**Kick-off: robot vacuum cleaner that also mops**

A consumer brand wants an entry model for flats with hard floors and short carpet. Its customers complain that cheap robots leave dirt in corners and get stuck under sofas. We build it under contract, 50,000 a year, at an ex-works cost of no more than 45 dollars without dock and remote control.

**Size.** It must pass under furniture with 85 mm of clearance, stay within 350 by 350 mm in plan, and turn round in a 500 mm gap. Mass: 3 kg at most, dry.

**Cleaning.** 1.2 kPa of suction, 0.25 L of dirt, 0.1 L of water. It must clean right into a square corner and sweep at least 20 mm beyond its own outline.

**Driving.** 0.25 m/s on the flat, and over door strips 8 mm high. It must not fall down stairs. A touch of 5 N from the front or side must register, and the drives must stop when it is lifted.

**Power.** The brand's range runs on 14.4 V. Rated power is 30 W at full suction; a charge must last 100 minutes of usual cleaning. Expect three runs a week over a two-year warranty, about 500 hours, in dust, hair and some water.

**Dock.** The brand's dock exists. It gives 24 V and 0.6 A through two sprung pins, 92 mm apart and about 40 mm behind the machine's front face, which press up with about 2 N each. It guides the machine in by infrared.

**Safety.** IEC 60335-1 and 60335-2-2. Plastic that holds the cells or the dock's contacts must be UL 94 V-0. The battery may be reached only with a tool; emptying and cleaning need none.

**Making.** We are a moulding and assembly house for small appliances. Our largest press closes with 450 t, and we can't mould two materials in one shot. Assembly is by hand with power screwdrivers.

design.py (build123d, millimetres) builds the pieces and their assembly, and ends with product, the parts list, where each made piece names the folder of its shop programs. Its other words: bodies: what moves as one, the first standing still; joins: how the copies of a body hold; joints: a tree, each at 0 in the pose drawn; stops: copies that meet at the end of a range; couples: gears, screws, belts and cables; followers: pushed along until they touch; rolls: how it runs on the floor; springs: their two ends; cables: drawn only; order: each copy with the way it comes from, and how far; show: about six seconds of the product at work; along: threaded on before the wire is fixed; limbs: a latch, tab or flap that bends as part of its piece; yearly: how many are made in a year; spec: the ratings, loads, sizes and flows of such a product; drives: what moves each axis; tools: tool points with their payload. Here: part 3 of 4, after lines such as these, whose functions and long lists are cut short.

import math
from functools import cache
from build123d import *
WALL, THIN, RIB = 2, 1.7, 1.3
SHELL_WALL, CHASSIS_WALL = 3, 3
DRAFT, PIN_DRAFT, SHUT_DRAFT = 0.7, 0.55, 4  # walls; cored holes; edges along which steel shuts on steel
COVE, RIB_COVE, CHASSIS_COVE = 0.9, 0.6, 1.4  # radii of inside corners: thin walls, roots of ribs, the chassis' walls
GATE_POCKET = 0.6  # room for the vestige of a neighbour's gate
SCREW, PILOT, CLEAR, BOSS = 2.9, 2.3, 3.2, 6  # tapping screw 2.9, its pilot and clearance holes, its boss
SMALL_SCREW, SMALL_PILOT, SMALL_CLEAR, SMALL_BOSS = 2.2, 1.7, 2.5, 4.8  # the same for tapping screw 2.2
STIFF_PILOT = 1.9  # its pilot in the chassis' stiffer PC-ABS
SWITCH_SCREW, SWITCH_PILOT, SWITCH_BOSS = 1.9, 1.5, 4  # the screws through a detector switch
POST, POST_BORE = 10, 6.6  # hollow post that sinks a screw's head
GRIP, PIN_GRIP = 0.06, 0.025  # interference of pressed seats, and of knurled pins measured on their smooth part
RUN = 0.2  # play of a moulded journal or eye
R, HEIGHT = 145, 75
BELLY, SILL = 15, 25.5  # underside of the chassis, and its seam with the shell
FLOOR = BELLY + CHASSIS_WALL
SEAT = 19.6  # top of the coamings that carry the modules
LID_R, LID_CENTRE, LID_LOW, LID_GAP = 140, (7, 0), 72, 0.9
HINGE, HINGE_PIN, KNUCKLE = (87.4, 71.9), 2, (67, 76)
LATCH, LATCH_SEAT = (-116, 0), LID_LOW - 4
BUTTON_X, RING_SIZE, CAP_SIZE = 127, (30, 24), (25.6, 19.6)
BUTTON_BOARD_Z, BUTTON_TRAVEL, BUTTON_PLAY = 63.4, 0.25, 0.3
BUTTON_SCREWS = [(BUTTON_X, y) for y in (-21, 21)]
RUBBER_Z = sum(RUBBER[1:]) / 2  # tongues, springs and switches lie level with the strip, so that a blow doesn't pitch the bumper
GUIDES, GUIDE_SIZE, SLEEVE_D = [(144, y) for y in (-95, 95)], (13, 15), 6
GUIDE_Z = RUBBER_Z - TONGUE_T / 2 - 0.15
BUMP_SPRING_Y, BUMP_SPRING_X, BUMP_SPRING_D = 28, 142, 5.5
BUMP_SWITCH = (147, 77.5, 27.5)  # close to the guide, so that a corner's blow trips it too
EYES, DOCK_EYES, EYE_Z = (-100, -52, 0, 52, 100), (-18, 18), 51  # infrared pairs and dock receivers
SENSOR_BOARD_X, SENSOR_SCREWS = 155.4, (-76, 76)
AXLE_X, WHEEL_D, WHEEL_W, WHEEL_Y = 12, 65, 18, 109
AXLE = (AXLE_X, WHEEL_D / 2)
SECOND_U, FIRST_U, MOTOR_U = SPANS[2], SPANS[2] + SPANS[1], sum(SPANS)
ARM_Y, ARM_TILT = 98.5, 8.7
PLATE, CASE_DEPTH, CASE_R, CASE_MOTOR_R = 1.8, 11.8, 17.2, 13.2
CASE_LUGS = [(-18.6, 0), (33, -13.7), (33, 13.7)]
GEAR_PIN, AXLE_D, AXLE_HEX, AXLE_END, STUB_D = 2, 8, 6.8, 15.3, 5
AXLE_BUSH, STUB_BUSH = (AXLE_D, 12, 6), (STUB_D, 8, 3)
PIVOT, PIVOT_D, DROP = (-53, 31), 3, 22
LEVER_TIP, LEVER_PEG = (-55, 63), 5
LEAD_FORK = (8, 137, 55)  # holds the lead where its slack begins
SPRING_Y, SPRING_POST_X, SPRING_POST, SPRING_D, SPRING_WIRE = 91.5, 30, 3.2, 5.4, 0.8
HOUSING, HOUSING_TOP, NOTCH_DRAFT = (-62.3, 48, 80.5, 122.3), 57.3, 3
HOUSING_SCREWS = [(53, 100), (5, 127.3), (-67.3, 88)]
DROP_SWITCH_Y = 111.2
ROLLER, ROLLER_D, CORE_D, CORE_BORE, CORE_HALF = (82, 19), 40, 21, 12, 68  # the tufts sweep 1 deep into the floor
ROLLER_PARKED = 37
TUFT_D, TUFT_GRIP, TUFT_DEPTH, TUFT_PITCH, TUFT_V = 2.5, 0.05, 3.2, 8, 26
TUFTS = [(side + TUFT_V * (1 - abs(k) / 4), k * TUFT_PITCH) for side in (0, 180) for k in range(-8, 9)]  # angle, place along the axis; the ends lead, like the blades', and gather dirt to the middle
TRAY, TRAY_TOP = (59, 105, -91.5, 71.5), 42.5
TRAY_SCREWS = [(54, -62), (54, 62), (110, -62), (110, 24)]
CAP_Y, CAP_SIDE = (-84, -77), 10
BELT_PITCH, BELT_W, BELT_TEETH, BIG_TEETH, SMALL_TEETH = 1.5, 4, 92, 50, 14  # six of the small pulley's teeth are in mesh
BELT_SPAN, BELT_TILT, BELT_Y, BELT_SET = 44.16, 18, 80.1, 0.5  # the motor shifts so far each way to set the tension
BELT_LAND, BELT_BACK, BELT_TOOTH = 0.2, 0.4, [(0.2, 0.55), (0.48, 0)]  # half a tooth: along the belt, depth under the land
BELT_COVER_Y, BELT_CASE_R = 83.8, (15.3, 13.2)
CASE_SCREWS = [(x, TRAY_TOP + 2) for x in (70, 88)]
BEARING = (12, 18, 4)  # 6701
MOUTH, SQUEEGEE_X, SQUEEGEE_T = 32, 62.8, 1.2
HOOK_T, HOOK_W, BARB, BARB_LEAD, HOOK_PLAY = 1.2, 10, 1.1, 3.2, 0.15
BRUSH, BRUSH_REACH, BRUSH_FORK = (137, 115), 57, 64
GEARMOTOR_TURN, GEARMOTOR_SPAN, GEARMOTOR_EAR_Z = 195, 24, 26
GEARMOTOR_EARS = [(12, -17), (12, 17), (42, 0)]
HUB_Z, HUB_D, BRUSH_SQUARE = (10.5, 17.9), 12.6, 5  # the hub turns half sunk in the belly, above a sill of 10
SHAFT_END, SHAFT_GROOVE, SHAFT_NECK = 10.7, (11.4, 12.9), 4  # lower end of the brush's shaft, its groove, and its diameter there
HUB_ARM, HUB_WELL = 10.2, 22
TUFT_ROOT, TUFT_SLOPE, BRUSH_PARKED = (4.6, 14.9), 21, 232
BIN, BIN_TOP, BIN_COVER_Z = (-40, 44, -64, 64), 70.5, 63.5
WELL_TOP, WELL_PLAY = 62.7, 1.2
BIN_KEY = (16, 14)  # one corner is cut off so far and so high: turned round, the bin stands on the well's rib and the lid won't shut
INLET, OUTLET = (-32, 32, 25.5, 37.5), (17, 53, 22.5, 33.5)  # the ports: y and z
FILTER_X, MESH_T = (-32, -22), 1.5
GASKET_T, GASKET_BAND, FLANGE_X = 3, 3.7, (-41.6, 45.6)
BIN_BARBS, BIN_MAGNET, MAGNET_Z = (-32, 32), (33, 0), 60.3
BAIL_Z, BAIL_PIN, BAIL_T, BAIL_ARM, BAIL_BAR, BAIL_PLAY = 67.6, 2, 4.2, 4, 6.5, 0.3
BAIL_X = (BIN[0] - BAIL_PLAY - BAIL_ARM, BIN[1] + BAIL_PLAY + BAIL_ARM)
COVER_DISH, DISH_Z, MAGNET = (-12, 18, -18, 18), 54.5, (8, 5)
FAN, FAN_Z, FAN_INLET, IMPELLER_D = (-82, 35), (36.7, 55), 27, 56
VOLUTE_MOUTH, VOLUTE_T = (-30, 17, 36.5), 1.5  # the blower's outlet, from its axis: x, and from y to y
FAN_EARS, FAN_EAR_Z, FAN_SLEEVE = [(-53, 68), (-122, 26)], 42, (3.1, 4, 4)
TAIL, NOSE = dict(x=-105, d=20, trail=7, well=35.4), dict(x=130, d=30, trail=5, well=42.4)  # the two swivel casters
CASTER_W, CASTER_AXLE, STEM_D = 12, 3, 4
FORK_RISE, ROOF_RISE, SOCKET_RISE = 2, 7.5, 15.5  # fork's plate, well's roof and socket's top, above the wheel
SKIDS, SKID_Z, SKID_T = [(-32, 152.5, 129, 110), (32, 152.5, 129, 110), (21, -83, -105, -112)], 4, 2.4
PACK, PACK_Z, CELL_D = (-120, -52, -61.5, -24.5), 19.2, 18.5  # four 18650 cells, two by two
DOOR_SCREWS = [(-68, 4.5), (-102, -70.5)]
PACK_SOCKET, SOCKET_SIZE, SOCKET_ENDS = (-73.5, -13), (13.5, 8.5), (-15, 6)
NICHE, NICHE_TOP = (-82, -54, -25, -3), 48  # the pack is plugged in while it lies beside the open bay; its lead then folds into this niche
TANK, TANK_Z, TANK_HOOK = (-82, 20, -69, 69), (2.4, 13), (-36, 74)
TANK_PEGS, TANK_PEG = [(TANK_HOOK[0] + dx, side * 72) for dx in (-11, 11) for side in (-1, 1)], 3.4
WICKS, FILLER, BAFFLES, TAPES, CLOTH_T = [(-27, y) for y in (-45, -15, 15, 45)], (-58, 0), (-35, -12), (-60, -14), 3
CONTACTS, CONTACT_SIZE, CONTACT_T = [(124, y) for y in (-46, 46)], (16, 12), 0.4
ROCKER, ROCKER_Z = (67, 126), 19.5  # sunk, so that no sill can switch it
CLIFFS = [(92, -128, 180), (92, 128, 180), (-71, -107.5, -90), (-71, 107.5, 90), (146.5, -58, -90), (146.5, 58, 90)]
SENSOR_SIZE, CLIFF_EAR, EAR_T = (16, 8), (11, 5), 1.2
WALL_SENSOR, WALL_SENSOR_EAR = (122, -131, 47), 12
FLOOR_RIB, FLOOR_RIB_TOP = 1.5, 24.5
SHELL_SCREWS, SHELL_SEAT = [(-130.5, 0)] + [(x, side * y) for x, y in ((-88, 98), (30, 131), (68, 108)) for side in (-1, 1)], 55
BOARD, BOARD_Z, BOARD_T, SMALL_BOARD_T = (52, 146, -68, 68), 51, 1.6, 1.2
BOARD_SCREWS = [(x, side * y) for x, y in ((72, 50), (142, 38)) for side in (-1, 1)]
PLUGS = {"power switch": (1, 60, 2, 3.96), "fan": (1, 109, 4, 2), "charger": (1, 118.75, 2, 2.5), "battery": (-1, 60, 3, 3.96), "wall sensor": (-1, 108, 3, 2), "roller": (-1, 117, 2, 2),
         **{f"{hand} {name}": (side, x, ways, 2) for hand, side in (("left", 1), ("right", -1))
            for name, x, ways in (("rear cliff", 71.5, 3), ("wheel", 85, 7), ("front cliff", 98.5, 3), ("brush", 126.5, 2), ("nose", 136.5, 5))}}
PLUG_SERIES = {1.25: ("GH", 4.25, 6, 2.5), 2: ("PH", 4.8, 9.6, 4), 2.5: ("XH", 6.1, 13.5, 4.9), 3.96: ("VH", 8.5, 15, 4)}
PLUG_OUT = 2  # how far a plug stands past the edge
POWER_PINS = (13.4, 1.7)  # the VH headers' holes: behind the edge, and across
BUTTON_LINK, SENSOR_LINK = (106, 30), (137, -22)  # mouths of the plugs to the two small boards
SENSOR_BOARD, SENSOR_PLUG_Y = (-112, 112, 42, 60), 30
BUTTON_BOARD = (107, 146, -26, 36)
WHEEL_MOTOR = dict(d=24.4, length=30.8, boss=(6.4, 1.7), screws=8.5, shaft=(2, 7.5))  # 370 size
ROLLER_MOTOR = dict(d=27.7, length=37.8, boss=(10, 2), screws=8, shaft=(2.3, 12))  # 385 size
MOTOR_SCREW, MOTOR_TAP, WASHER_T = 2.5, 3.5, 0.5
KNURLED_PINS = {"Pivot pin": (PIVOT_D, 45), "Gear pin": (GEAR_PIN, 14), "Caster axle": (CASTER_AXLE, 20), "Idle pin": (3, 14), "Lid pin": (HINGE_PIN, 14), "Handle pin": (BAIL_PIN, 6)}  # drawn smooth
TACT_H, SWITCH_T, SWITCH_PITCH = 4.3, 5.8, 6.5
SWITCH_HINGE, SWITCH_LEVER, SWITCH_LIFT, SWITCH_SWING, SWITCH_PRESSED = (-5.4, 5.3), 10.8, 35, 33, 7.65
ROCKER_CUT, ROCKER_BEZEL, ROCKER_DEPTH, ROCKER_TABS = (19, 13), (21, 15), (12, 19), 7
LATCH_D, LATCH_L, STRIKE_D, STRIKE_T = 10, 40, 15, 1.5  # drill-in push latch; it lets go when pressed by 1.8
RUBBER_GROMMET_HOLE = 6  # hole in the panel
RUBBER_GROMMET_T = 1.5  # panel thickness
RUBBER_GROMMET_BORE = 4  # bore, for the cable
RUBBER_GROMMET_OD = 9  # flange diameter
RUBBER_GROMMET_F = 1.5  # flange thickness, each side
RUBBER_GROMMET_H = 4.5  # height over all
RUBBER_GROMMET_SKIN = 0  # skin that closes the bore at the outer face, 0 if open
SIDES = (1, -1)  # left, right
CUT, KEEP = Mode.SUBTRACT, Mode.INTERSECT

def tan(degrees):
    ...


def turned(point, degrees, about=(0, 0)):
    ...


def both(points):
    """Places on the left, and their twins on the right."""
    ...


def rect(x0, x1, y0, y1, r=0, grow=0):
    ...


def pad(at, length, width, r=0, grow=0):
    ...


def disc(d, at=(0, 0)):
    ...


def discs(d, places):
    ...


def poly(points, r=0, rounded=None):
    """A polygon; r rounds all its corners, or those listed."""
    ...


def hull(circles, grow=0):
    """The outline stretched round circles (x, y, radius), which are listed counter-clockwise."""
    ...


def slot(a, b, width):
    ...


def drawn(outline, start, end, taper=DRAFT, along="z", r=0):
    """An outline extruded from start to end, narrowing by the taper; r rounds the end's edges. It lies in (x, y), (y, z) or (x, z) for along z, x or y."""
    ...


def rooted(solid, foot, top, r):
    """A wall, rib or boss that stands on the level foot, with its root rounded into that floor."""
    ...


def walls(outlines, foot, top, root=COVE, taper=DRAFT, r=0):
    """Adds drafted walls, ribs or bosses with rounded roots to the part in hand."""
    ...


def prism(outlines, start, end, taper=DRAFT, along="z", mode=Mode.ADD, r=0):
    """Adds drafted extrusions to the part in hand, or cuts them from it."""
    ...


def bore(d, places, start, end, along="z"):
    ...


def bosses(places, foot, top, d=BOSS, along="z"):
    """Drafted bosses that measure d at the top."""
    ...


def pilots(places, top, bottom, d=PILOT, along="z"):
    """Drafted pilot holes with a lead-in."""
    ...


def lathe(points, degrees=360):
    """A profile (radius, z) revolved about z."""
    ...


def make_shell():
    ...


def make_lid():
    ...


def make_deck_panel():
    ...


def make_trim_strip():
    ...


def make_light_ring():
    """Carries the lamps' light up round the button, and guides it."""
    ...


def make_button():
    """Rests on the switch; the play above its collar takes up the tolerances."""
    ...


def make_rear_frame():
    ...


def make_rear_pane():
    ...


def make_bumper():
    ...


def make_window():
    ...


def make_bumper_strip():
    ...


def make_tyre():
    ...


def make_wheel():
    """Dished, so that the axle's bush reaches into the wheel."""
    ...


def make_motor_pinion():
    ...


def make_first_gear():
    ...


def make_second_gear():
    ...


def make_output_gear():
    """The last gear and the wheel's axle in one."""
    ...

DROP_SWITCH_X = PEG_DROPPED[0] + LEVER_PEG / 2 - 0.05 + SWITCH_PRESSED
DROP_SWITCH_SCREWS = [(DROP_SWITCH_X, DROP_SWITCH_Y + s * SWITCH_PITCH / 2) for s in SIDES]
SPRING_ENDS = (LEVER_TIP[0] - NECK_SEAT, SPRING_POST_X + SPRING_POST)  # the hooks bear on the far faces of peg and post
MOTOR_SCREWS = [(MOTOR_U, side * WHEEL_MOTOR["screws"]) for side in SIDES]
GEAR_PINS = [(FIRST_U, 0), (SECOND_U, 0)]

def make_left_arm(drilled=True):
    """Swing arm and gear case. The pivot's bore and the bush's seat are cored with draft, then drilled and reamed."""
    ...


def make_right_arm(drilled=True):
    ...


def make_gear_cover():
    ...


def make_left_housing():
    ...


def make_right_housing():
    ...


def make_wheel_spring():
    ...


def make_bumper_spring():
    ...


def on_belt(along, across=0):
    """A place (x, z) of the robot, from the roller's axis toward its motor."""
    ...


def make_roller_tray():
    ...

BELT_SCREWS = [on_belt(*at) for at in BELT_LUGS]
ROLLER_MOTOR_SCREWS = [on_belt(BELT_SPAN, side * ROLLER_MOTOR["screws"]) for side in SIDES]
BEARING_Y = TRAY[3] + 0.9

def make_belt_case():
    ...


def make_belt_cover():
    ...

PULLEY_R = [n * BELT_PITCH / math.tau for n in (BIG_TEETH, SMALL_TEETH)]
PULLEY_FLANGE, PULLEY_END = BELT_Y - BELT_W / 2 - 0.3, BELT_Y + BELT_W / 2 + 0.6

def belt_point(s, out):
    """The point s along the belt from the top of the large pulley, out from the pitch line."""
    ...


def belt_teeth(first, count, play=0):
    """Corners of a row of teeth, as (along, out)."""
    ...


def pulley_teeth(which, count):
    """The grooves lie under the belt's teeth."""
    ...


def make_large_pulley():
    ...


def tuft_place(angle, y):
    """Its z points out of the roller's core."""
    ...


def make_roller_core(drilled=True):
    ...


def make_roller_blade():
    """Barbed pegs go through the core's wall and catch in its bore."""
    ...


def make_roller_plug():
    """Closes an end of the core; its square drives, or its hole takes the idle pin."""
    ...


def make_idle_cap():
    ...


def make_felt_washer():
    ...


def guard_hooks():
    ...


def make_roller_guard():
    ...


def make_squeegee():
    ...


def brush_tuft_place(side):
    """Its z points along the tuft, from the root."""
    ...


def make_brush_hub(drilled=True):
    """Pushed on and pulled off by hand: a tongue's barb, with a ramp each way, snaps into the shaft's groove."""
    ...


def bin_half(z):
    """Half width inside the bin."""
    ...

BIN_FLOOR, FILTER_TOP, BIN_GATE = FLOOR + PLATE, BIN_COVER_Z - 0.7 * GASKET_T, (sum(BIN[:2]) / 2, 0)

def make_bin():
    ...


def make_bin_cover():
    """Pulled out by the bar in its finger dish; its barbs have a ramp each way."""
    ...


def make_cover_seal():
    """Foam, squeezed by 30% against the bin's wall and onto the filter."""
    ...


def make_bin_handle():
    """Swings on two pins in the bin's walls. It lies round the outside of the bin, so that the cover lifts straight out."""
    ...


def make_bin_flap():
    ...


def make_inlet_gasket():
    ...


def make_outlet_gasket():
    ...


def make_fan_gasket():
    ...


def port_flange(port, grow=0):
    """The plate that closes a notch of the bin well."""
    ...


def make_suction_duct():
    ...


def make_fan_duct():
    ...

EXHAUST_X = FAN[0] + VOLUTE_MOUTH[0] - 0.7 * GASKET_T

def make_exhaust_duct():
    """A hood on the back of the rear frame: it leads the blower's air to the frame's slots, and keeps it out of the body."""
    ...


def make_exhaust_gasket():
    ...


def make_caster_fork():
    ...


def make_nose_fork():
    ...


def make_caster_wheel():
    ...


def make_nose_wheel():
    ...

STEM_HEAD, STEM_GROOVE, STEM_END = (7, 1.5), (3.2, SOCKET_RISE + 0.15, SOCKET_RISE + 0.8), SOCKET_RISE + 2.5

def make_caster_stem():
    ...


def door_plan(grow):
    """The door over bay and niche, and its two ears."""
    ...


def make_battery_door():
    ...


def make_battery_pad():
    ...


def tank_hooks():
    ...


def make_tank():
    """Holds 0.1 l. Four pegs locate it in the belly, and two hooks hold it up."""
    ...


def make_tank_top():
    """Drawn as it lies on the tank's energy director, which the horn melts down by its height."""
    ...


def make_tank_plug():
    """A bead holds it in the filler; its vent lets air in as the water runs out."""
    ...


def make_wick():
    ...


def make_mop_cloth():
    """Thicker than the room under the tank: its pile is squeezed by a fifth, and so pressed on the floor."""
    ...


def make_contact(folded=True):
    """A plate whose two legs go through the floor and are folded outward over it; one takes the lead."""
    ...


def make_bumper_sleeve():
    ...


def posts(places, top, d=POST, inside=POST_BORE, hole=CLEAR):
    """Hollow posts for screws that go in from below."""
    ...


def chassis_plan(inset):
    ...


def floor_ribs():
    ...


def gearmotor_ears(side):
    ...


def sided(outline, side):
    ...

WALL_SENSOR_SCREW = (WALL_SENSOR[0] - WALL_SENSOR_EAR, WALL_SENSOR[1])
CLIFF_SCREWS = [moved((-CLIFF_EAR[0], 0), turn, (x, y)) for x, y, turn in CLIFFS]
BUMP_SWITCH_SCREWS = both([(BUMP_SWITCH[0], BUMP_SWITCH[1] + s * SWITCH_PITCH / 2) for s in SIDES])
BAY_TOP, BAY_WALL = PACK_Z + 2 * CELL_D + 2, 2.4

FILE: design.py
@cache
def make_chassis():
    tray = (TRAY[0], TRAY[1], TRAY[2], TRAY[3] - 0.3)
    cliffs = lambda length, width, r=0: [Pos(x, y) * Rot(0, 0, turn) * pad((0, 0), length, width, r) for x, y, turn in CLIFFS]
    with BuildPart() as within:
        prism(chassis_plan(RIB), FLOOR, SILL, 0)
    with BuildPart() as p:
        prism(chassis_plan(0), SILL, BELLY + 1.5, 5)
        prism(chassis_plan((SILL - BELLY - 1.5) * tan(5)), BELLY + 1.5, BELLY, 45)
        prism(chassis_plan(CHASSIS_WALL), SILL, FLOOR, 6, mode=CUT, r=CHASSIS_COVE)
        # Ribs that locate the shell
        rib = drawn(rect(R - 7, R - SHELL_WALL - 0.1, -0.8, 0.8), FLOOR, SILL + 3)
        with Locations(*[Rot(0, 0, 180 + side * angle) for side in SIDES for angle in (12, 36, 64, 86)], *[Pos(x, 0) * Rot(0, 0, side * 90) for side in SIDES for x in (16, 50)]):
            add(rib)
        # Ribs that stiffen the floor
        add([rooted(drawn(outline, FLOOR, FLOOR_RIB_TOP), FLOOR, FLOOR_RIB_TOP, RIB_COVE) & within.part for outline in floor_ribs()])
        # Bin well
        walls(rect(*BIN, 8, WELL_PLAY + CHASSIS_WALL), FLOOR, WELL_TOP, CHASSIS_COVE)
        prism(rect(*BIN, 5.5, WELL_PLAY), WELL_TOP, FLOOR, mode=CUT, r=CHASSIS_COVE)
        prism(disc(10, BIN_GATE), FLOOR, FLOOR - GATE_POCKET, 45, mode=CUT)  # clears the bin's gate
        leg = BIN_KEY[0] - (WELL_PLAY + WALL / 2) * math.sqrt(2) + 2.5
        prism(slot((BIN[1] + 2.5, BIN[2] + leg), (BIN[1] - leg, BIN[2] - 2.5), WALL), FLOOR, FLOOR + BIN_KEY[1] - 1.5)  # key rib
        for x, port in zip(FLANGE_X, (OUTLET, INLET)):
            prism(port_flange(port, 0.15), x - 4.5, x + 4.5, 0, "x", CUT)
        for x in (FAN[0] + 24, FAN[0] - 8):  # the fan duct lies on these
            prism(pad((x, FAN[1]), 1.6, 22), FLOOR, OUTLET[2] - 1.6 + (FLANGE_X[0] - THIN - x - 0.8) * tan(DRAFT))
        # Coamings of the wheel and roller openings
        prism([rect(*sided(HOUSING, side), 3.5, 0.5) for side in SIDES] + [rect(*tray, 0, 0.5)], FLOOR, SEAT)
        # Battery bay and caster wells
        walls(door_plan(WALL) + [pad((TAIL["x"], -TAIL["well"] / 2 - 2), 18, 8)], FLOOR, PACK_Z + WALL)
        walls(rect(*PACK, 4.6, BAY_WALL + 1), PACK_Z + WALL, BAY_TOP + BAY_WALL, RIB_COVE, r=BAY_WALL + CHASSIS_COVE)
        prism(rect(*NICHE, 3, 1.8), PACK_Z + WALL, NICHE_TOP + WALL)
        bosses(DOOR_SCREWS, PACK_Z + WALL, PACK_Z + 10)
        prism(pad((TAIL["x"] - TAIL["well"] / 2 - 1.4, 0), 6, 7), FLOOR, TAIL["d"] + ROOF_RISE + WALL)  # web to the rear post
        for caster in (TAIL, NOSE):
            at, roof, top = (caster["x"], 0), caster["d"] + ROOF_RISE, caster["d"] + SOCKET_RISE
            walls(disc(caster["well"] + 3.8, at), FLOOR, roof + WALL, r=WALL + COVE)
            walls(disc(STEM_D + 3.7, at), roof + WALL, top)
            prism(disc(caster["well"], at), BELLY, roof, mode=CUT, r=COVE)
            bore(STEM_D + RUN, [at], roof, top)
        prism(door_plan(0.3), BELLY, PACK_Z, mode=CUT)
        prism(rect(*PACK, 2.2, 1), PACK_Z, BAY_TOP, mode=CUT, r=CHASSIS_COVE)
        bore(LATCH_D + 1, [LATCH], TAIL["d"] + ROOF_RISE, TAIL["d"] + ROOF_RISE + WALL)  # clears the latch's barrel
        prism(rect(*NICHE, 1.2), PACK_Z, NICHE_TOP, mode=CUT)
        prism(pad(PACK_SOCKET, *SOCKET_SIZE, 0, 0.15), NICHE_TOP, NICHE_TOP + WALL, 0, mode=CUT)
        pilots(DOOR_SCREWS, PACK_Z, PACK_Z + 8.8)
        # Skids
        for y, start, toe, heel in SKIDS:
            side = poly([(start, BELLY + 1), (start, BELLY), (toe, SKID_Z), (heel + 2, SKID_Z), (heel, SKID_Z + 2), (heel, BELLY + 1)])
            add(drawn(side, y - SKID_T, y + SKID_T, 0, "y") & drawn(rect(heel, start + 1, y - SKID_T / 2, y + SKID_T / 2), BELLY, SKID_Z))
        # Screws from below
        posts(SHELL_SCREWS, SHELL_SEAT, POST + 0.6)
        posts(both(HOUSING_SCREWS) + TRAY_SCREWS, SEAT)
        prism([pad(at, *GUIDE_SIZE, 4.5) for at in GUIDES], FLOOR, GUIDE_Z)
        posts(GUIDES, GUIDE_Z, POST + 2, SLEEVE_D + 3, SLEEVE_D + 0.2)
        # Screws from above
        x, y, z = WALL_SENSOR
        prism(pad((x - WALL_SENSOR_EAR + 2.4, y), 1.9, 9.8), FLOOR, z + EAR_T)  # a fork keeps the wall sensor from turning
        prism(pad((x - WALL_SENSOR_EAR + 2.4, y), 4, 5.8), z + EAR_T, z, mode=CUT)
        for places, top, d, pilot, depth in ((gearmotor_ears(1) + gearmotor_ears(-1), GEARMOTOR_EAR_Z, BOSS, PILOT, 9), ([at for at in BOARD_SCREWS if at[0] > TRAY[1]], BOARD_Z, BOSS, PILOT, 9),
                                             (FAN_EARS, FAN_EAR_Z, BOSS + 1, PILOT, 9.5), ([WALL_SENSOR_SCREW], z, SMALL_BOSS, STIFF_PILOT, 6.2),
                                             (CLIFF_SCREWS, FLOOR + CLIFF_EAR[1], SMALL_BOSS, STIFF_PILOT, 6.2), (BUMP_SWITCH_SCREWS, BUMP_SWITCH[2], SWITCH_BOSS, SWITCH_PILOT, 5)):
            bosses(places, FLOOR, top, d)
            pilots(places, top, top - depth, pilot)
            if top > FLOOR + 15:  # tall bosses are cored from below
                prism(discs(d - 2.2, places), BELLY, top - depth - 1.5, mode=CUT)
        # Forks for the wheel leads
        x, y, z = LEAD_FORK
        prism([pad(at, 2.4, 5.4) for at in both([(x, y)])], FLOOR, z + 4)
        prism([pad(at, 5, 1.25) for at in both([(x, y)])], z + 4, z - 3, mode=CUT)
        # Seats of the bumper's springs and of the cliff sensors
        for side in SIDES:
            y = side * BUMP_SPRING_Y
            prism(rect(BUMP_SPRING_X - WALL, BUMP_SPRING_X + 0.16, y - 5, y + 5), FLOOR, RUBBER_Z + 4)
            prism([rect(BUMP_SPRING_X - 1, BUMP_SPRING_X + 3.5, y + s * 3, y + s * 4.7) for s in SIDES], FLOOR, RUBBER_Z + 2)
        prism(cliffs(SENSOR_SIZE[0] + 3, SENSOR_SIZE[1] + 3, 1.5), FLOOR, FLOOR + 3)
        prism(cliffs(SENSOR_SIZE[0] + 0.3, SENSOR_SIZE[1] + 0.3), FLOOR + 3, FLOOR, mode=CUT)
        # Openings in the floor
        openings = [rect(*sided(HOUSING, side), 1.5, -PLATE) for side in SIDES] + [rect(TRAY[0] + WALL, TRAY[1] - WALL, TRAY[2] + WALL, TRAY[3] + 2), rect(TRAY[0] + 6, on_belt(BELT_SPAN)[0] - 1, tray[3] - 0.2, BELT_COVER_Y + 5.6)]
        prism(openings, SEAT + 0.01, BELLY, 2, mode=CUT)
        holes = cliffs(SENSOR_SIZE[0] - 2.4, SENSOR_SIZE[1] - 2.4, 1) + discs(HUB_WELL, both([BRUSH])) + discs(TANK_PEG + 0.1, TANK_PEGS)
        holes += [place * rect(-HOOK_T - BARB - 0.6, 0.05, -HOOK_W / 2 - 0.2, HOOK_W / 2 + 0.2) for place in guard_hooks() + tank_hooks()]
        holes += [pad((x + s * (CONTACT_SIZE[0] + CONTACT_T) / 2, y), 1.2, CONTACT_SIZE[1] + 0.4) for x, y in CONTACTS for s in SIDES]
        prism(holes, BELLY, FLOOR, 0, mode=CUT)
        # The power switch snaps into the roof of a pocket
        prism(pad(ROCKER, *ROCKER_BEZEL, 3, 0.6 + WALL), FLOOR, ROCKER_Z + WALL)
        prism(pad(ROCKER, *ROCKER_BEZEL, 1.5, 0.6), BELLY, ROCKER_Z, 2, mode=CUT)
        prism(pad(ROCKER, ROCKER_CUT[0] + 0.2, ROCKER_CUT[1]), ROCKER_Z, ROCKER_Z + WALL, 0, mode=CUT)
    return p.part


# ======================================================================== Circuit boards (bare)
def bare_board(outline, thickness, holes, d):
    with BuildPart() as p:
        prism(rect(*outline, 2), 0, thickness, 0)
        bore(d, holes, 0, thickness)
    return p.part


@cache
def make_main_board():
    pins = [(x + pitch * (k - (ways - 1) / 2), side * (BOARD[3] - POWER_PINS[0])) for side, x, ways, pitch in (PLUGS["battery"], PLUGS["power switch"]) for k in range(ways)]
    with BuildPart() as p:
        add(bare_board(BOARD, BOARD_T, BOARD_SCREWS, CLEAR))
        bore(POWER_PINS[1], pins, 0, BOARD_T)
    return p.part


@cache
def make_button_board():
    return bare_board(BUTTON_BOARD, SMALL_BOARD_T, BUTTON_SCREWS, SMALL_CLEAR)


@cache
def make_sensor_board():
    return bare_board(SENSOR_BOARD, SMALL_BOARD_T, [(y, EYE_Z) for y in SENSOR_SCREWS], SMALL_CLEAR)


# ======================================================================== Bought parts
@cache
def make_screw(d, length, machine=False):
    """Pan head with a cross recess: a tapping screw, or ISO 7045."""
    r, head, high = d / 2, (d if machine else 0.95 * d), 0.83 * d
    tip = [(r - 0.3, -length), (r, 0.3 - length)] if machine else [(0.1 * d, -length), (r, 0.8 * d - length)]
    with BuildPart() as p:
        add(lathe([(0, -length), *tip, (r, 0), (head, 0), (head, 0.55 * high), (0.63 * head, high), (0, high)]))
        prism([pad((0, 0), d, 0.25 * d), pad((0, 0), 0.25 * d, d)], high, 0.45 * high, 0, mode=CUT)
    return p.part


@cache
def make_pin(d, length):
    with BuildPart() as p:
        prism(disc(d), 0, length, 0)
        chamfer(p.edges().filter_by(GeomType.CIRCLE), d / 10)
    return p.part


@cache
def make_ring(inside, outside, length, edge=0.3):
    """A bush, a bearing's ring, a magnet or a washer."""
    with BuildPart() as p:
        prism(disc(outside), 0, length, 0)
        if edge:
            chamfer(p.edges().filter_by(GeomType.CIRCLE), edge)
        if inside:
            bore(inside, [(0, 0)], 0, length)
    return p.part


@cache
def make_e_clip():
    with BuildPart() as p:
        prism(disc(7), 0, 0.6, 0)
        prism([disc(STEM_GROOVE[0]), poly([(0.5, -1.3), (4, -1.9), (4, 1.9), (0.5, 1.3)])], 0, 0.6, 0, mode=CUT)
    return p.part


def motor_can(d, length, boss, screws, shaft):
    with BuildPart() as p:
        prism(disc(d), 0, 4 - length, 0)
        fillet(p.edges().group_by(Axis.Z)[-1], 0.9)
        prism(disc(d - 1), 4 - length, -length, 0)  # end cap
        prism(disc(boss[0]), 0, boss[1], 0)
        prism([pad((side * d / 3, 0), 0.4, 2.4) for side in SIDES], -length, -length - 3, 0)  # terminals
        bore(shaft[0] + 0.06, [(0, 0)], boss[1], -length)
        bore(d - 9, [(0, 0)], -4, 5 - length)
        bore(MOTOR_SCREW, [(0, side * screws) for side in SIDES], 0, -MOTOR_TAP)
    return p.part


def motor_rotor(d, length, boss, screws, shaft, tail=0):
    with BuildPart() as p:
        prism(disc(shaft[0]), shaft[1], -length - tail, 0)
        chamfer(p.edges().group_by(Axis.Z)[-1], 0.2)
        prism(disc(d - 9.8), -4.2, 5.2 - length, 0)  # armature
    return p.part


ENCODER_Z = -WHEEL_MOTOR["length"] - 0.8


@cache
def make_wheel_motor():
    return motor_can(**WHEEL_MOTOR)


@cache
def make_wheel_rotor():
    return motor_rotor(**WHEEL_MOTOR, tail=4.6)


@cache
def make_encoder_board():
    with BuildPart() as p:
        prism(disc(21), ENCODER_Z, ENCODER_Z - 1, 0)
        prism([pad((0, -7.9), 3, 1.6), pad((0, 8.2), 7, 3)], ENCODER_Z - 1, ENCODER_Z - 3.2, 0)  # Hall sensor and socket
        prism([disc(4)] + [pad((side * WHEEL_MOTOR["d"] / 3, 0), 0.4, 2.4) for side in SIDES], ENCODER_Z, ENCODER_Z - 1, 0, mode=CUT)
    return p.part


@cache
def make_roller_motor():
    return motor_can(**ROLLER_MOTOR)


@cache
def make_roller_rotor():
    return motor_rotor(**ROLLER_MOTOR)


@cache
def make_small_pulley():
    flange, end = PULLEY_FLANGE, PULLEY_END
    with BuildPart() as p:
        prism(disc(2 * PULLEY_R[1] + 2), flange - 2, flange, 0, "y")
        prism(pulley_teeth(1, SMALL_TEETH), flange, end, 0, "y")
        prism(disc(2 * PULLEY_R[1] + 2), end, end + 0.6, 0, "y")
        bore(ROLLER_MOTOR["shaft"][0] - PIN_GRIP, [(0, 0)], flange - 2, end + 0.6, "y")
    return p.part


@cache
def make_belt():
    with BuildPart() as p:
        prism(hull([(0, 0, PULLEY_R[0]), (BELT_SPAN, 0, PULLEY_R[1])], BELT_BACK), -BELT_W / 2, BELT_W / 2, 0)
        prism(poly([belt_point(*at) for at in belt_teeth(BELT_PITCH / 2, BELT_TEETH)]), -BELT_W / 2, BELT_W / 2, 0, mode=CUT)
    return p.part


GEARBOX_Z, GEARMOTOR_TOP = (FLOOR + 0.5, 29), 43


@cache
def make_gearmotor():
    """Upright motor on a flat gearbox; the output lies at the origin."""
    (low, high), motor = GEARBOX_Z, (GEARMOTOR_SPAN, 0)
    with BuildPart() as p:
        prism(hull([(0, 0, 12), (*motor, 14)]), low, high, 0)
        chamfer(p.edges().group_by(Axis.Z)[-1], 0.8)
        prism([slot(at, (min(at[0], GEARMOTOR_SPAN), 0), 7) for at in GEARMOTOR_EARS], GEARMOTOR_EAR_Z, GEARMOTOR_EAR_Z + WALL, 0)
        prism(disc(24.4, motor), high, GEARMOTOR_TOP - 2.5, 0)
        prism(disc(23.4, motor), GEARMOTOR_TOP - 2.5, GEARMOTOR_TOP, 0)
        prism([pad((GEARMOTOR_SPAN + side * 8, 0), 0.4, 2.4) for side in SIDES], GEARMOTOR_TOP, GEARMOTOR_TOP + 2.5, 0)  # terminals
        bore(7.3, [(0, 0)], low, high - 2)
        bore(20.6, [(0, 0)], low + 1.5, low + 5.9)
        bore(CLEAR, GEARMOTOR_EARS, low, high)
    return p.part


@cache
def make_gearmotor_output():
    low, high = GEARBOX_Z
    with BuildPart() as p:
        prism(disc(7.2), HUB_Z[1], high - 2.2, 0)  # the hub bears on its shoulder
        prism(disc(20), low + 1.7, low + 5.7, 0)  # last gear
        prism(pad((0, 0), BRUSH_SQUARE, BRUSH_SQUARE, 0.4), HUB_Z[1], SHAFT_GROOVE[1], 0)
        prism(disc(SHAFT_NECK), SHAFT_GROOVE[1], SHAFT_GROOVE[0], 0)
        prism(pad((0, 0), BRUSH_SQUARE, BRUSH_SQUARE, 0.4), SHAFT_GROOVE[0], SHAFT_END, 0, r=0.3)
    return p.part


FAN_CAP, FAN_EAR_TOP = 65, FAN_EAR_Z + (FAN_SLEEVE[2] + RUBBER_GROMMET_T) / 2


def volute(grow):
    return [hull([(0, 0, 31.5), (0, 4, 32.5)], grow), rect(VOLUTE_MOUTH[0] + 2 * min(grow, 0), 0, VOLUTE_MOUTH[1] - grow, VOLUTE_MOUTH[2] + grow)]

@cache
def make_blower():
    """Volute with the inlet below and the outlet to the rear; motor and driver lie in the cap."""
    low, high = FAN_Z
    ears = [(x - FAN[0], y - FAN[1]) for x, y in FAN_EARS]
    with BuildPart() as p:
        prism(volute(0), low, high, 0)
        prism(disc(36), high, FAN_CAP, 5)
        fillet(p.edges().group_by(Axis.Z)[-1], 2)
        prism(disc(FAN_INLET), low, OUTLET[3] - 0.4, 0)
        prism([slot(at, (0, 0), 11) for at in ears], FAN_EAR_TOP - RUBBER_GROMMET_T, FAN_EAR_TOP, 0)
        prism(volute(-VOLUTE_T), low + VOLUTE_T, high - VOLUTE_T, 0, mode=CUT)
        bore(FAN_INLET - 3, [(0, 0)], OUTLET[3] - 1, low + 2)
        bore(RUBBER_GROMMET_HOLE, ears, low, high)
        bore(3.06, [(0, 0)], high - 2, FAN_CAP - 1.5)
        bore(24, [(0, 0)], high + 1.3, FAN_CAP - 3)
    return p.part


@cache
def make_impeller():
    low, high = FAN_Z[0] + 2.3, FAN_Z[1] - 2.3
    with BuildSketch() as vane:
        SlotArc(Edge.make_three_point_arc((12.5, 0), turned((20.5, 0), -24), turned((IMPELLER_D / 2 - 0.7, 0), -52)), 1)
    with BuildPart() as p:
        prism(disc(IMPELLER_D), high, high - 1.2, 0)
        prism(disc(IMPELLER_D), low, low + 1, 0)
        bore(FAN_INLET - 3.5, [(0, 0)], low, low + 1)
        prism([Rot(0, 0, 40 * k) * vane.sketch for k in range(9)], low + 1, high - 1.2, 0)
        prism(disc(12), high, high - 7, 25)
        prism(disc(3), high, FAN_CAP - 1.8, 0)
        prism(disc(23.2), FAN_Z[1] + 1.5, FAN_CAP - 3.2, 0)  # the motor's rotor
    return p.part


def make_rubber_grommet_grommet():
    with BuildPart() as grommet:
        with Locations((0, 0, RUBBER_GROMMET_F / 2), (0, 0, -RUBBER_GROMMET_T - RUBBER_GROMMET_F / 2)):
            Cylinder(RUBBER_GROMMET_OD / 2, RUBBER_GROMMET_F)
        fillet(grommet.edges(), 0.4 * RUBBER_GROMMET_F)
        with Locations((0, 0, -RUBBER_GROMMET_T / 2)):
            Cylinder(RUBBER_GROMMET_HOLE / 2, RUBBER_GROMMET_T)  # the groove that the panel sits in
        with Locations((0, 0, RUBBER_GROMMET_F - RUBBER_GROMMET_SKIN)):
            Cylinder(RUBBER_GROMMET_BORE / 2, RUBBER_GROMMET_H - RUBBER_GROMMET_SKIN, align=(Align.CENTER, Align.CENTER, Align.MAX), mode=Mode.SUBTRACT)
        rims = grommet.edges().filter_by(GeomType.CIRCLE).filter_by(lambda e: abs(e.radius - RUBBER_GROMMET_BORE / 2) < 0.01).sort_by(Axis.Z)
        fillet(rims[:1] if RUBBER_GROMMET_SKIN else rims, 0.2 * RUBBER_GROMMET_F)
    return grommet.part


@cache
def make_battery():
    x0, x1, y0, y1 = PACK
    cells = [(y + way * CELL_D / 2, PACK_Z + CELL_D / 2 + row * CELL_D) for y, way in ((y0, 1), (y1, -1)) for row in (0, 1)]
    with BuildPart() as p:
        prism(discs(CELL_D, cells) + [rect(y0, y1, PACK_Z, PACK_Z + 2 * CELL_D, 3, -2.5)], x0, x1, 0, "x")
    return p.part


@cache
def make_pack_socket():
    """Panel socket with the pack's plug in it; the panel lies under z = 0."""
    length, width = SOCKET_SIZE
    with BuildPart() as p:
        prism(pad((0, 0), length, width), -8, SOCKET_ENDS[1], 0)
        prism(pad((0, 0), length + 3, width + 2, 0.5), 0, 1.2, 0)
        prism([poly([(s * length / 2, -WALL), (s * (length / 2 + 0.7), -WALL), (s * length / 2, -WALL - 4)]) for s in SIDES], -1.5, 1.5, 0, "y")  # snap wedges
        prism(pad((0, 0), length - 1.2, width - 1.2), -8, SOCKET_ENDS[0], 0)  # plug
    return p.part


def filter_outline(grow=0):
    low, high = BIN_FLOOR - grow, FILTER_TOP + grow
    foot, head = [bin_half(z) - 0.1 + grow for z in (low, high)]
    return poly([(-foot, low), (foot, low), (head, high), (-head, high)], COVE, (0, 1))


@cache
def make_filter():
    x0, x1 = FILTER_X
    fold = [(x1 - 0.9 if k % 2 else x0 + 0.9, 2.5 * k) for k in range(-24, 25)]
    with BuildPart() as p:
        prism(filter_outline(), x0, x1, 0, "x")
        prism(filter_outline(-3), x0, x1, 0, "x", CUT)
        prism(poly([(x + 0.7, y) for x, y in fold] + [(x - 0.7, y) for x, y in fold[::-1]]), BIN_FLOOR + 1, FILTER_TOP - 1, 0)  # pleats
    return p.part


@cache
def make_mesh():
    x = FILTER_X[1]
    with BuildPart() as p:
        prism(filter_outline(), x, x + MESH_T, 0, "x")
        prism([pad((y, (BIN_FLOOR + FILTER_TOP) / 2), 26, 35, 2) for y in (-43.5, -14.5, 14.5, 43.5)], x + 0.3, x + MESH_T, 0, "x", CUT)
    return p.part


@cache
def make_hook_tape():
    with BuildPart() as p:
        prism(pad((0, 0), 15, 100), 0, 0.8, 0)
    return p.part


@cache
def make_switch_case():
    """Detector switch with a wiping contact; the origin lies between its holes, the lever at +y."""
    with BuildPart() as p:
        prism(rect(-6.4, 6.4, -1.5, 5, 0.4), -SWITCH_T / 2, SWITCH_T / 2, 0)
        prism([rect(x - 0.25, x + 0.25, -5, -1.5) for x in (-5.08, 0, 5.08)], -0.6, 0.6, 0)  # terminals
        bore(2, [(side * SWITCH_PITCH / 2, 0) for side in SIDES], -SWITCH_T, SWITCH_T)
        bore(1.3, [SWITCH_HINGE], -1.7, 1.7)
    return p.part


@cache
def make_switch_lever():
    with BuildPart() as p:
        prism([disc(1.2, SWITCH_HINGE), Pos(*SWITCH_HINGE) * Rot(0, 0, SWITCH_LIFT) * rect(0, SWITCH_LEVER, -0.15, 0.15)], -1.6, 1.6, 0)
    return p.part


@cache
def make_rocker_housing():
    length, width = ROCKER_CUT
    with BuildPart() as p:
        prism(pad((0, 0), *ROCKER_BEZEL, 1), 0, 1.5, 0)
        prism(pad((0, 0), length - 0.3, width - 0.3), 0, -ROCKER_DEPTH[0], 0)
        prism([poly([(s * (length / 2 - 0.2), -1.8), (s * (length / 2 + 0.55), -2.4), (s * (length / 2 - 0.2), -6.8)]) for s in SIDES], -1.9, 1.9, 0, "y")  # snap wedges
        prism(pad((0, 0), length - 2.3, width - 1.7), -4, 2, 0, mode=CUT)
        bore(1.3, [(0, 0.75)], 0.4 - width / 2, width / 2 - 0.4, "y")
        prism([pad((x, 0), 0.8, 4.8) for x in (0, ROCKER_TABS)], -ROCKER_DEPTH[0], -ROCKER_DEPTH[1], 0)  # tabs
    return p.part


@cache
def make_rocker():
    r, half = ROCKER_CUT[0] / 2 - 1.3, ROCKER_CUT[1] / 2 - 1
    with BuildPart() as p:
        prism(Pos(0, 0.75) * Rot(0, 0, 11) * (disc(2 * r) & poly([(0, 1.05), (-r, 2.1), (-r, -2), (r, -2), (r, 2.1)])), -half, half, 0, "y")
        prism(disc(1.2, (0, 0.75)), -half - 0.55, half + 0.55, 0, "y")
    return p.part


@cache
def make_tact_switch():
    with BuildPart() as p:
        prism(pad((0, 0), 6, 6), 0, 3.5, 0)
        bore(3.6, [(0, 0)], 1.5, 3.5)
    return p.part


@cache
def make_tact_plunger():
    with BuildPart() as p:
        prism(disc(3.5), 1.5 + BUTTON_TRAVEL, TACT_H, 0)
    return p.part


STRIKE_Z = LID_LOW - STRIKE_T


@cache
def make_latch():
    """Barrel and magnet plunger in one, latched, with its ribs as the hole squeezes them."""
    r, low = LATCH_D / 2 - 0.15, LATCH_SEAT - LATCH_L
    with BuildPart() as p:
        add(lathe([(0, low), (r - 0.8, low), (r, low + 0.8), (r, LATCH_SEAT), (6.25, LATCH_SEAT), (6.25, LATCH_SEAT + 0.6), (3.25, LATCH_SEAT + 0.6), (3.25, STRIKE_Z), (0, STRIKE_Z)]))
        prism([Rot(0, 0, 90 * k) * rect(r - 0.3, LATCH_D / 2 + PIN_GRIP, -0.4, 0.4) for k in range(4)], LATCH_SEAT - 2, LATCH_SEAT - 26, 0)
    return p.part


SENSOR_H = 11


@cache
def make_cliff_sensor():
    with BuildPart() as p:
        prism(pad((0, 0), *SENSOR_SIZE), 0, SENSOR_H - 3, 0)
        prism(pad((0, 0), 8, 4.5), SENSOR_H - 3, SENSOR_H, 0)  # socket
        bore(3.4, [(side * 3.8, 0) for side in SIDES], 0, 2)  # emitter and receiver
        reach, high = CLIFF_EAR
        prism(slot((-reach, 0), (0, 0), 5.6), high, high + EAR_T, 0)
        bore(SMALL_CLEAR, [(-reach, 0)], high, high + EAR_T)
    return p.part


@cache
def make_wall_sensor():
    with BuildPart() as p:
        prism(pad((0, 0), *SENSOR_SIZE), 0, 8, 0)
        prism(slot((-WALL_SENSOR_EAR, 0), (0, 0), 5.6), 0, EAR_T, 0)
        bore(SMALL_CLEAR, [(-WALL_SENSOR_EAR, 0)], 0, 2)
        bore(3.4, [(side * 3.8, 4) for side in SIDES], -4, -2, "y")
    return p.part


def plug_height(pitch):
    return PLUG_SERIES[pitch][1]


@cache
def make_plug(ways, pitch):
    """The lead leaves the origin along +y. A keyed side-entry header (JST GH, PH, XH or VH) and its plug in one."""
    _, high, depth, margin = PLUG_SERIES[pitch]
    width = (ways - 1) * pitch + margin
    with BuildPart() as p:
        prism(rect(-width / 2, width / 2, -depth, -PLUG_OUT), 0, high, 0)
        prism(rect(0.4 - width / 2, width / 2 - 0.4, -PLUG_OUT, 0), 0.6, high - 0.3, 0)
        prism(rect(-pitch / 2, pitch / 2, -PLUG_OUT - 3, -PLUG_OUT), high - 0.6, high, 0, mode=CUT)  # keyway
    return p.part


@cache
def make_roller_tuft():
    r, root = (TUFT_D + TUFT_GRIP) / 2, CORE_D / 2 - TUFT_DEPTH
    with BuildPart() as p:
        add(lathe([(0, root), (r, root), (r, CORE_D / 2), (1.9, ROLLER_D / 2 - 0.1), (0, ROLLER_D / 2)]))
    return p.part


@cache
def make_brush_tuft():
    """A bundle of bristles whose ends splay on the floor; drawn along +x."""
    run = (TUFT_ROOT[1] - 1.3) / tan(TUFT_SLOPE)
    knee = TUFT_ROOT[0] + run
    with BuildPart() as p:
        with Locations(Rot(0, 0, -BRUSH_FORK / 2) * brush_tuft_place(1)):
            prism(disc(TUFT_D + TUFT_GRIP), 0, math.hypot(run, TUFT_ROOT[1] - 1.3), 0)
        prism([Pos(knee - 6, 0) * Rot(0, 0, 4 * k) * rect(4, BRUSH_REACH - knee + 6, -0.4, 0.4) for k in range(-2, 3)], 0, 1.4, 0)
    return p.part


# ======================================================================== Places
FLIP, ALONG_Y, ALONG_X = Rot(180, 0, 0), Rot(-90, 0, 0), Rot(0, 90, 0)
HANDS = (("left", 1, 1), ("right", -1, 2))  # name, side, number of its copies
BOARD_TOP, BUTTON_BOARD_TOP = BOARD_Z + BOARD_T, BUTTON_BOARD_Z + SMALL_BOARD_T
ON_ROLLER, PARKED = Pos(ROLLER[0], 0, ROLLER[1]), Rot(0, ROLLER_PARKED, 0)


def frame(origin, x_dir, z_dir):
    return Plane(origin, x_dir=x_dir, z_dir=z_dir).location


def arm(side, u=0, v=0, w=0):
    c, s = turned((1, 0), ARM_TILT)
    return frame((AXLE_X, side * ARM_Y, AXLE[1]), (-c, 0, s), (0, side, 0)) * Pos(u, v, w)


def wheel_motor(side):
    return arm(side, MOTOR_U) * (Rot(0, 180, 0) if side > 0 else FLIP)


def at_y(place, y):
    return Pos(place[0], y, place[1]) * ALONG_Y


def belt_frame(along, y, way):
    (x, z), (c, s) = on_belt(along), turned((1, 0), BELT_TILT)
    return frame((x, y, z), (c, 0, s), (0, way, 0))


def drop_switch(side):
    return frame((DROP_SWITCH_X, side * DROP_SWITCH_Y, HOUSING_TOP + SWITCH_T / 2), (0, -side, 0), (0, 0, -side))


def bump_switch(side):
    x, y, z = BUMP_SWITCH
    return frame((x, side * y, z + SWITCH_T / 2), (0, side, 0), (0, 0, -side))


def gearmotor(side):
    return Pos(BRUSH[0], side * BRUSH[1]) * Rot(0, 0, side * GEARMOTOR_TURN)


def brush(side):
    return Pos(BRUSH[0], side * BRUSH[1]) * Rot(0, 0, side * BRUSH_PARKED)


def plugs(ways, pitch):
    return [name for name, plug in PLUGS.items() if plug[2:] == (ways, pitch)]


def plug_place(name):
    side, x = PLUGS[name][:2]
    return Pos(x, side * (BOARD[3] + PLUG_OUT), BOARD_TOP) * Rot(0, 0, 90 - 90 * side)


def plug_row(ways, pitch):
    return [plug_place(name) * make_plug(ways, pitch) for name in plugs(ways, pitch)]


def spot(place, x=0, y=0, z=0):
    return [round(v, 3) for v in (place * Pos(x, y, z)).position]


ROCKER_PLACE = Pos(*ROCKER, ROCKER_Z) * FLIP
TAIL_AXLE, NOSE_AXLE = [(c["x"] - c["trail"], c["d"] / 2) for c in (TAIL, NOSE)]
FLAP_PLACE = Pos(BIN[1] - PLATE - BIN_TOP * tan(DRAFT), 0, 0) * Rot(0, DRAFT, 0) * Plane.YZ.offset(-0.5).location
SENSOR_PLUG = frame((SENSOR_BOARD_X, SENSOR_PLUG_Y, EYE_Z), (0, 0, -1), (-1, 0, 0))

if __name__ == "__main__":
    screw, small_screw, switch_screw = make_screw(SCREW, 9.5), make_screw(SMALL_SCREW, 6.5), make_screw(SWITCH_SCREW, 9.5)
    motor_screw, wave_washer = make_screw(MOTOR_SCREW, 5, True), make_ring(2.7, 6, WASHER_T, 0)
    assembly = Compound(children=[
        Location() * make_chassis(),  # Chassis-1
        Location() * make_shell(),  # Shell-1
        *[Pos(*at, SHELL_SEAT - WALL) * FLIP * screw for at in SHELL_SCREWS],  # Shell screw
        Location() * make_lid(),  # Lid-1
        *[Pos(HINGE[0], side * (KNUCKLE[0] + 1.5), HINGE[1]) * Rot(-90 * side, 0, 0) * make_pin(*KNURLED_PINS["Lid pin"]) for side in SIDES],  # Lid pin
        Pos(*LATCH, STRIKE_Z) * make_ring(0, STRIKE_D, STRIKE_T, 0),  # Latch strike-1
        Pos(*LATCH) * make_latch(),  # Lid latch-1
        Location() * make_deck_panel(),  # Deck panel-1
        Location() * make_trim_strip(),  # Trim strip-1
        Location() * make_rear_frame(),  # Rear frame-1
        Location() * make_rear_pane(),  # Rear pane-1
        Pos(BUTTON_X, 0) * make_light_ring(),  # Light ring-1
        Pos(BUTTON_X, 0) * make_button(),  # Button-1
        Pos(0, 0, BUTTON_BOARD_Z) * make_button_board(),  # Button board-1
        Pos(BUTTON_X, 0, BUTTON_BOARD_TOP) * make_tact_switch(),  # Start switch-1
        Pos(BUTTON_X, 0, BUTTON_BOARD_TOP) * make_tact_plunger(),  # Start switch plunger-1
        *[Pos(*at, BUTTON_BOARD_Z) * FLIP * small_screw for at in BUTTON_SCREWS],  # Button board screw
        *[Pos(*BUTTON_LINK, z) * Rot(0, 0, 90) * make_plug(4, 1.25) for z in (BOARD_TOP, BUTTON_BOARD_TOP)],  # Button plug

        Location() * make_bumper(),  # Bumper-1
        Location() * make_window(),  # Window-1
        Location() * make_bumper_strip(),  # Bumper strip-1
        Plane.YZ.offset(SENSOR_BOARD_X).location * make_sensor_board(),  # Sensor board-1
        *[Pos(SENSOR_BOARD_X, y, EYE_Z) * Rot(0, -90, 0) * make_screw(SMALL_SCREW, 6) for y in SENSOR_SCREWS],  # Sensor board screw
        *[place * make_plug(10, 1.25) for place in (Pos(*SENSOR_LINK, BOARD_TOP), SENSOR_PLUG)],  # Sensor plug
        *[Pos(BUMP_SPRING_X, side * BUMP_SPRING_Y, RUBBER_Z) * ALONG_X * make_bumper_spring() for side in SIDES],  # Bumper spring
        *[Pos(*at) * make_bumper_sleeve() for at in GUIDES],  # Bumper sleeve
        *[Pos(*at, GUIDE_Z - WALL - 1.5) * FLIP * make_screw(SCREW, 13) for at in GUIDES],  # Bumper screw
        *[bump_switch(side) * make_switch_case() for side in SIDES],  # Bump switch
        *[bump_switch(side) * make_switch_lever() for side in SIDES],  # Bump switch lever
        *[Pos(*at, BUMP_SWITCH[2] + SWITCH_T) * switch_screw for at in BUMP_SWITCH_SCREWS],  # Bump switch screw

        Location() * make_left_housing(),  # Left wheel housing-1
        Location() * make_right_housing(),  # Right wheel housing-1
        *[Pos(*at, SEAT - WALL) * FLIP * screw for at in both(HOUSING_SCREWS)],  # Housing screw
        arm(1) * make_left_arm(),  # Left swing arm-1
        arm(-1) * make_right_arm(),  # Right swing arm-1
        *[at_y(PIVOT, side * sum(HOUSING[2:]) / 2 - 22.5) * make_pin(*KNURLED_PINS["Pivot pin"]) for side in SIDES],  # Pivot pin
        *[wheel_motor(side) * make_wheel_motor() for side in SIDES],  # Wheel motor
        *[wheel_motor(side) * make_wheel_rotor() for side in SIDES],  # Wheel motor rotor
        *[wheel_motor(side) * make_encoder_board() for side in SIDES],  # Encoder board
        *[wheel_motor(side) * Pos(0, 0, ENCODER_Z - 3.6) * make_ring(2, 12, 2) for side in SIDES],  # Encoder magnet
        *[arm(side, *at, -PLATE - WASHER_T) * wave_washer for side in SIDES for at in MOTOR_SCREWS],  # Wheel motor washer
        *[arm(side, *at, -PLATE - WASHER_T) * FLIP * motor_screw for side in SIDES for at in MOTOR_SCREWS],  # Wheel motor screw
        *[arm(side, MOTOR_U) * make_motor_pinion() for side in SIDES],  # Motor pinion
        *[arm(side, FIRST_U) * make_first_gear() for side in SIDES],  # First gear
        *[arm(side, SECOND_U) * make_second_gear() for side in SIDES],  # Second gear
        *[arm(side) * make_output_gear() for side in SIDES],  # Output gear
        *[arm(side, *at, -14) * make_pin(*KNURLED_PINS["Gear pin"]) for side in SIDES for at in GEAR_PINS],  # Gear pin
        *[arm(side, w=-PLATE) * make_ring(*AXLE_BUSH) for side in SIDES],  # Axle bush
        *[arm(side) * make_gear_cover() for side in SIDES],  # Gear cover
        *[arm(side, w=-CASE_DEPTH - STUB_BUSH[2]) * make_ring(*STUB_BUSH) for side in SIDES],  # Stub bush
        *[arm(side, *at, -CASE_DEPTH - THIN) * FLIP * small_screw for side in SIDES for at in CASE_LUGS],  # Gear cover screw
        *[arm(side, w=WHEEL_Y - ARM_Y) * make_wheel() for side in SIDES],  # Wheel
        *[arm(side, w=WHEEL_Y - ARM_Y) * make_tyre() for side in SIDES],  # Tyre
        *[arm(side, w=AXLE_END + THIN) * screw for side in SIDES],  # Wheel screw
        *[Pos(SPRING_ENDS[0], side * SPRING_Y, LEVER_TIP[1]) * ALONG_X * make_wheel_spring() for side in SIDES],  # Wheel spring
        *[drop_switch(side) * make_switch_case() for side in SIDES],  # Drop switch
        *[drop_switch(side) * make_switch_lever() for side in SIDES],  # Drop switch lever
        *[Pos(*at, HOUSING_TOP + SWITCH_T) * switch_screw for at in both(DROP_SWITCH_SCREWS)],  # Drop switch screw

        Location() * make_roller_tray(),  # Roller tray-1
        *[Pos(*at, SEAT - WALL) * FLIP * screw for at in TRAY_SCREWS],  # Tray screw
        Location() * make_belt_case(),  # Belt case-1
        *[at_y(at, TRAY[3] + WALL) * make_screw(SMALL_SCREW, 9.5) for at in CASE_SCREWS],  # Belt case screw
        Location() * make_belt_cover(),  # Belt cover-1
        *[at_y(at, BELT_COVER_Y + THIN) * small_screw for at in BELT_SCREWS],  # Belt cover screw
        belt_frame(BELT_SPAN, TRAY[3], 1) * make_roller_motor(),  # Roller motor-1
        belt_frame(BELT_SPAN, TRAY[3], 1) * make_roller_rotor(),  # Roller motor rotor-1
        *[at_y(at, TRAY[3] + WALL) * wave_washer for at in ROLLER_MOTOR_SCREWS],  # Roller motor washer
        *[at_y(at, TRAY[3] + WALL + WASHER_T) * motor_screw for at in ROLLER_MOTOR_SCREWS],  # Roller motor screw
        Pos(on_belt(BELT_SPAN)[0], 0, on_belt(BELT_SPAN)[1]) * make_small_pulley(),  # Small pulley-1
        ON_ROLLER * make_large_pulley(),  # Large pulley-1
        belt_frame(0, BELT_Y, -1) * make_belt(),  # Belt-1
        at_y(ROLLER, BEARING_Y) * make_ring(BEARING[0], 13.9, BEARING[2], 0),  # Bearing inner ring-1
        at_y(ROLLER, BEARING_Y) * make_ring(14, *BEARING[1:]),  # Bearing outer ring-1
        at_y(ROLLER, BELT_COVER_Y) * make_ring(4, 8, 4),  # Pulley bush-1
        ON_ROLLER * PARKED * make_roller_core(),  # Roller core-1
        *[ON_ROLLER * PARKED * Rot(0, turn, 0) * make_roller_blade() for turn in (0, 180)],  # Roller blade
        *[ON_ROLLER * PARKED * tuft_place(*at) * make_roller_tuft() for at in TUFTS],  # Roller tuft
        *[ON_ROLLER * Rot(0, 0, turn) * make_roller_plug() for turn in (0, 180)],  # Roller plug
        *[ON_ROLLER * Rot(0, 0, turn) * Pos(0, CORE_HALF + THIN) * ALONG_Y * make_felt_washer() for turn in (0, 180)],  # Felt washer
        at_y(ROLLER, CAP_Y[0] + 1) * make_pin(*KNURLED_PINS["Idle pin"]),  # Idle pin-1
        at_y(ROLLER, CAP_Y[1] - 4) * make_ring(3, 6, 4),  # Idle bush-1
        ON_ROLLER * make_idle_cap(),  # Idle cap-1
        Location() * make_roller_guard(),  # Roller guard-1
        Pos(SQUEEGEE_X, 0) * make_squeegee(),  # Squeegee-1

        *[gearmotor(side) * make_gearmotor() for side in SIDES],  # Brush gearmotor
        *[brush(side) * make_gearmotor_output() for side in SIDES],  # Brush gearmotor output
        *[Pos(*at, GEARMOTOR_EAR_Z + WALL) * screw for side in SIDES for at in gearmotor_ears(side)],  # Gearmotor screw
        *[brush(side) * make_brush_hub() for side in SIDES],  # Brush hub
        *[brush(side) * Rot(0, 0, s * BRUSH_FORK / 2) * make_brush_tuft() for side in SIDES for s in SIDES],  # Brush tuft

        Location() * make_suction_duct(),  # Suction duct-1
        Plane.YZ.offset(FLANGE_X[1] - GASKET_T).location * make_inlet_gasket(),  # Inlet gasket-1
        Location() * make_bin(),  # Bin-1
        Location() * make_bin_cover(),  # Bin cover-1
        Pos(0, 0, BIN_COVER_Z - GASKET_T) * make_cover_seal(),  # Cover seal-1
        Pos(*BIN_MAGNET, MAGNET_Z) * make_ring(0, *MAGNET, 0.2),  # Bin magnet-1
        Pos(0, 0, BAIL_Z) * make_bin_handle(),  # Bin handle-1
        *[Pos(x, 0, BAIL_Z) * ALONG_X * make_pin(*KNURLED_PINS["Handle pin"]) for x in (BAIL_X[0], BAIL_X[1] - KNURLED_PINS["Handle pin"][1])],  # Handle pin
        FLAP_PLACE * make_bin_flap(),  # Bin flap-1
        Location() * make_mesh(),  # Mesh-1
        Location() * make_filter(),  # Filter-1
        Plane.YZ.offset(FLANGE_X[0]).location * make_outlet_gasket(),  # Outlet gasket-1
        Location() * make_fan_duct(),  # Fan duct-1
        Pos(*FAN, FAN_Z[0] - GASKET_T) * make_fan_gasket(),  # Fan gasket-1
        Pos(*FAN) * make_blower(),  # Blower-1
        Pos(*FAN) * make_impeller(),  # Impeller-1
        *[Pos(*at, FAN_EAR_TOP) * make_rubber_grommet_grommet() for at in FAN_EARS],  # Blower grommet
        *[Pos(*at, FAN_EAR_Z) * make_ring(*FAN_SLEEVE, 0) for at in FAN_EARS],  # Blower sleeve
        *[Pos(*at, FAN_EAR_Z + FAN_SLEEVE[2]) * make_ring(CLEAR, 7, WASHER_T, 0) for at in FAN_EARS],  # Blower washer
        *[Pos(*at, FAN_EAR_Z + FAN_SLEEVE[2] + WASHER_T) * make_screw(SCREW, 13) for at in FAN_EARS],  # Blower screw
        Plane.YZ.offset(EXHAUST_X).location * make_exhaust_gasket(),  # Exhaust gasket-1
        Location() * make_exhaust_duct(),  # Exhaust duct-1

        Pos(TAIL["x"], 0) * make_caster_fork(),  # Caster fork-1
        at_y(TAIL_AXLE, 0) * make_caster_wheel(),  # Caster wheel-1
        Pos(NOSE["x"], 0) * make_nose_fork(),  # Nose fork-1
        at_y(NOSE_AXLE, 0) * make_nose_wheel(),  # Nose wheel-1
        *[Pos(c["x"], 0, c["d"]) * make_caster_stem() for c in (TAIL, NOSE)],  # Caster stem
        *[Pos(c["x"], 0, c["d"] + STEM_GROOVE[1]) * make_e_clip() for c in (TAIL, NOSE)],  # Caster clip
        *[at_y(at, -10) * make_pin(*KNURLED_PINS["Caster axle"]) for at in (TAIL_AXLE, NOSE_AXLE)],  # Caster axle
        Location() * make_battery(),  # Battery-1
        Pos(*PACK_SOCKET, NICHE_TOP + WALL) * make_pack_socket(),  # Pack socket-1
        Pos(0, 0, BAY_TOP - 3) * make_battery_pad(),  # Battery pad-1
        Location() * make_battery_door(),  # Battery door-1
        *[Pos(*at, PACK_Z - 1.6) * FLIP * screw for at in DOOR_SCREWS],  # Door screw
        Location() * make_tank(),  # Tank-1
        Location() * make_tank_top(),  # Tank top-1
        Pos(*FILLER) * make_tank_plug(),  # Tank plug-1
        *[Pos(*at, TANK_Z[0] - 0.8) * make_wick() for at in WICKS],  # Wick
        *[Pos(x, 0, TANK_Z[0] - 0.8) * make_hook_tape() for x in TAPES],  # Hook tape
        Location() * make_mop_cloth(),  # Mop cloth-1

        Pos(0, 0, BOARD_Z) * make_main_board(),  # Main board-1
        *[Pos(*at, BOARD_TOP) * screw for at in BOARD_SCREWS],  # Board screw
        *plug_row(2, 2),  # Two-way plug
        *plug_row(3, 2),  # Three-way plug
        *plug_row(4, 2),  # Fan plug
        *plug_row(5, 2),  # Nose plug
        *plug_row(7, 2),  # Wheel plug
        *plug_row(2, 2.5),  # Charger plug
        *plug_row(2, 3.96),  # Switch plug
        *plug_row(3, 3.96),  # Battery plug
        *[Pos(*at, BELLY) * make_contact() for at in CONTACTS],  # Charge contact
        ROCKER_PLACE * make_rocker_housing(),  # Power switch-1
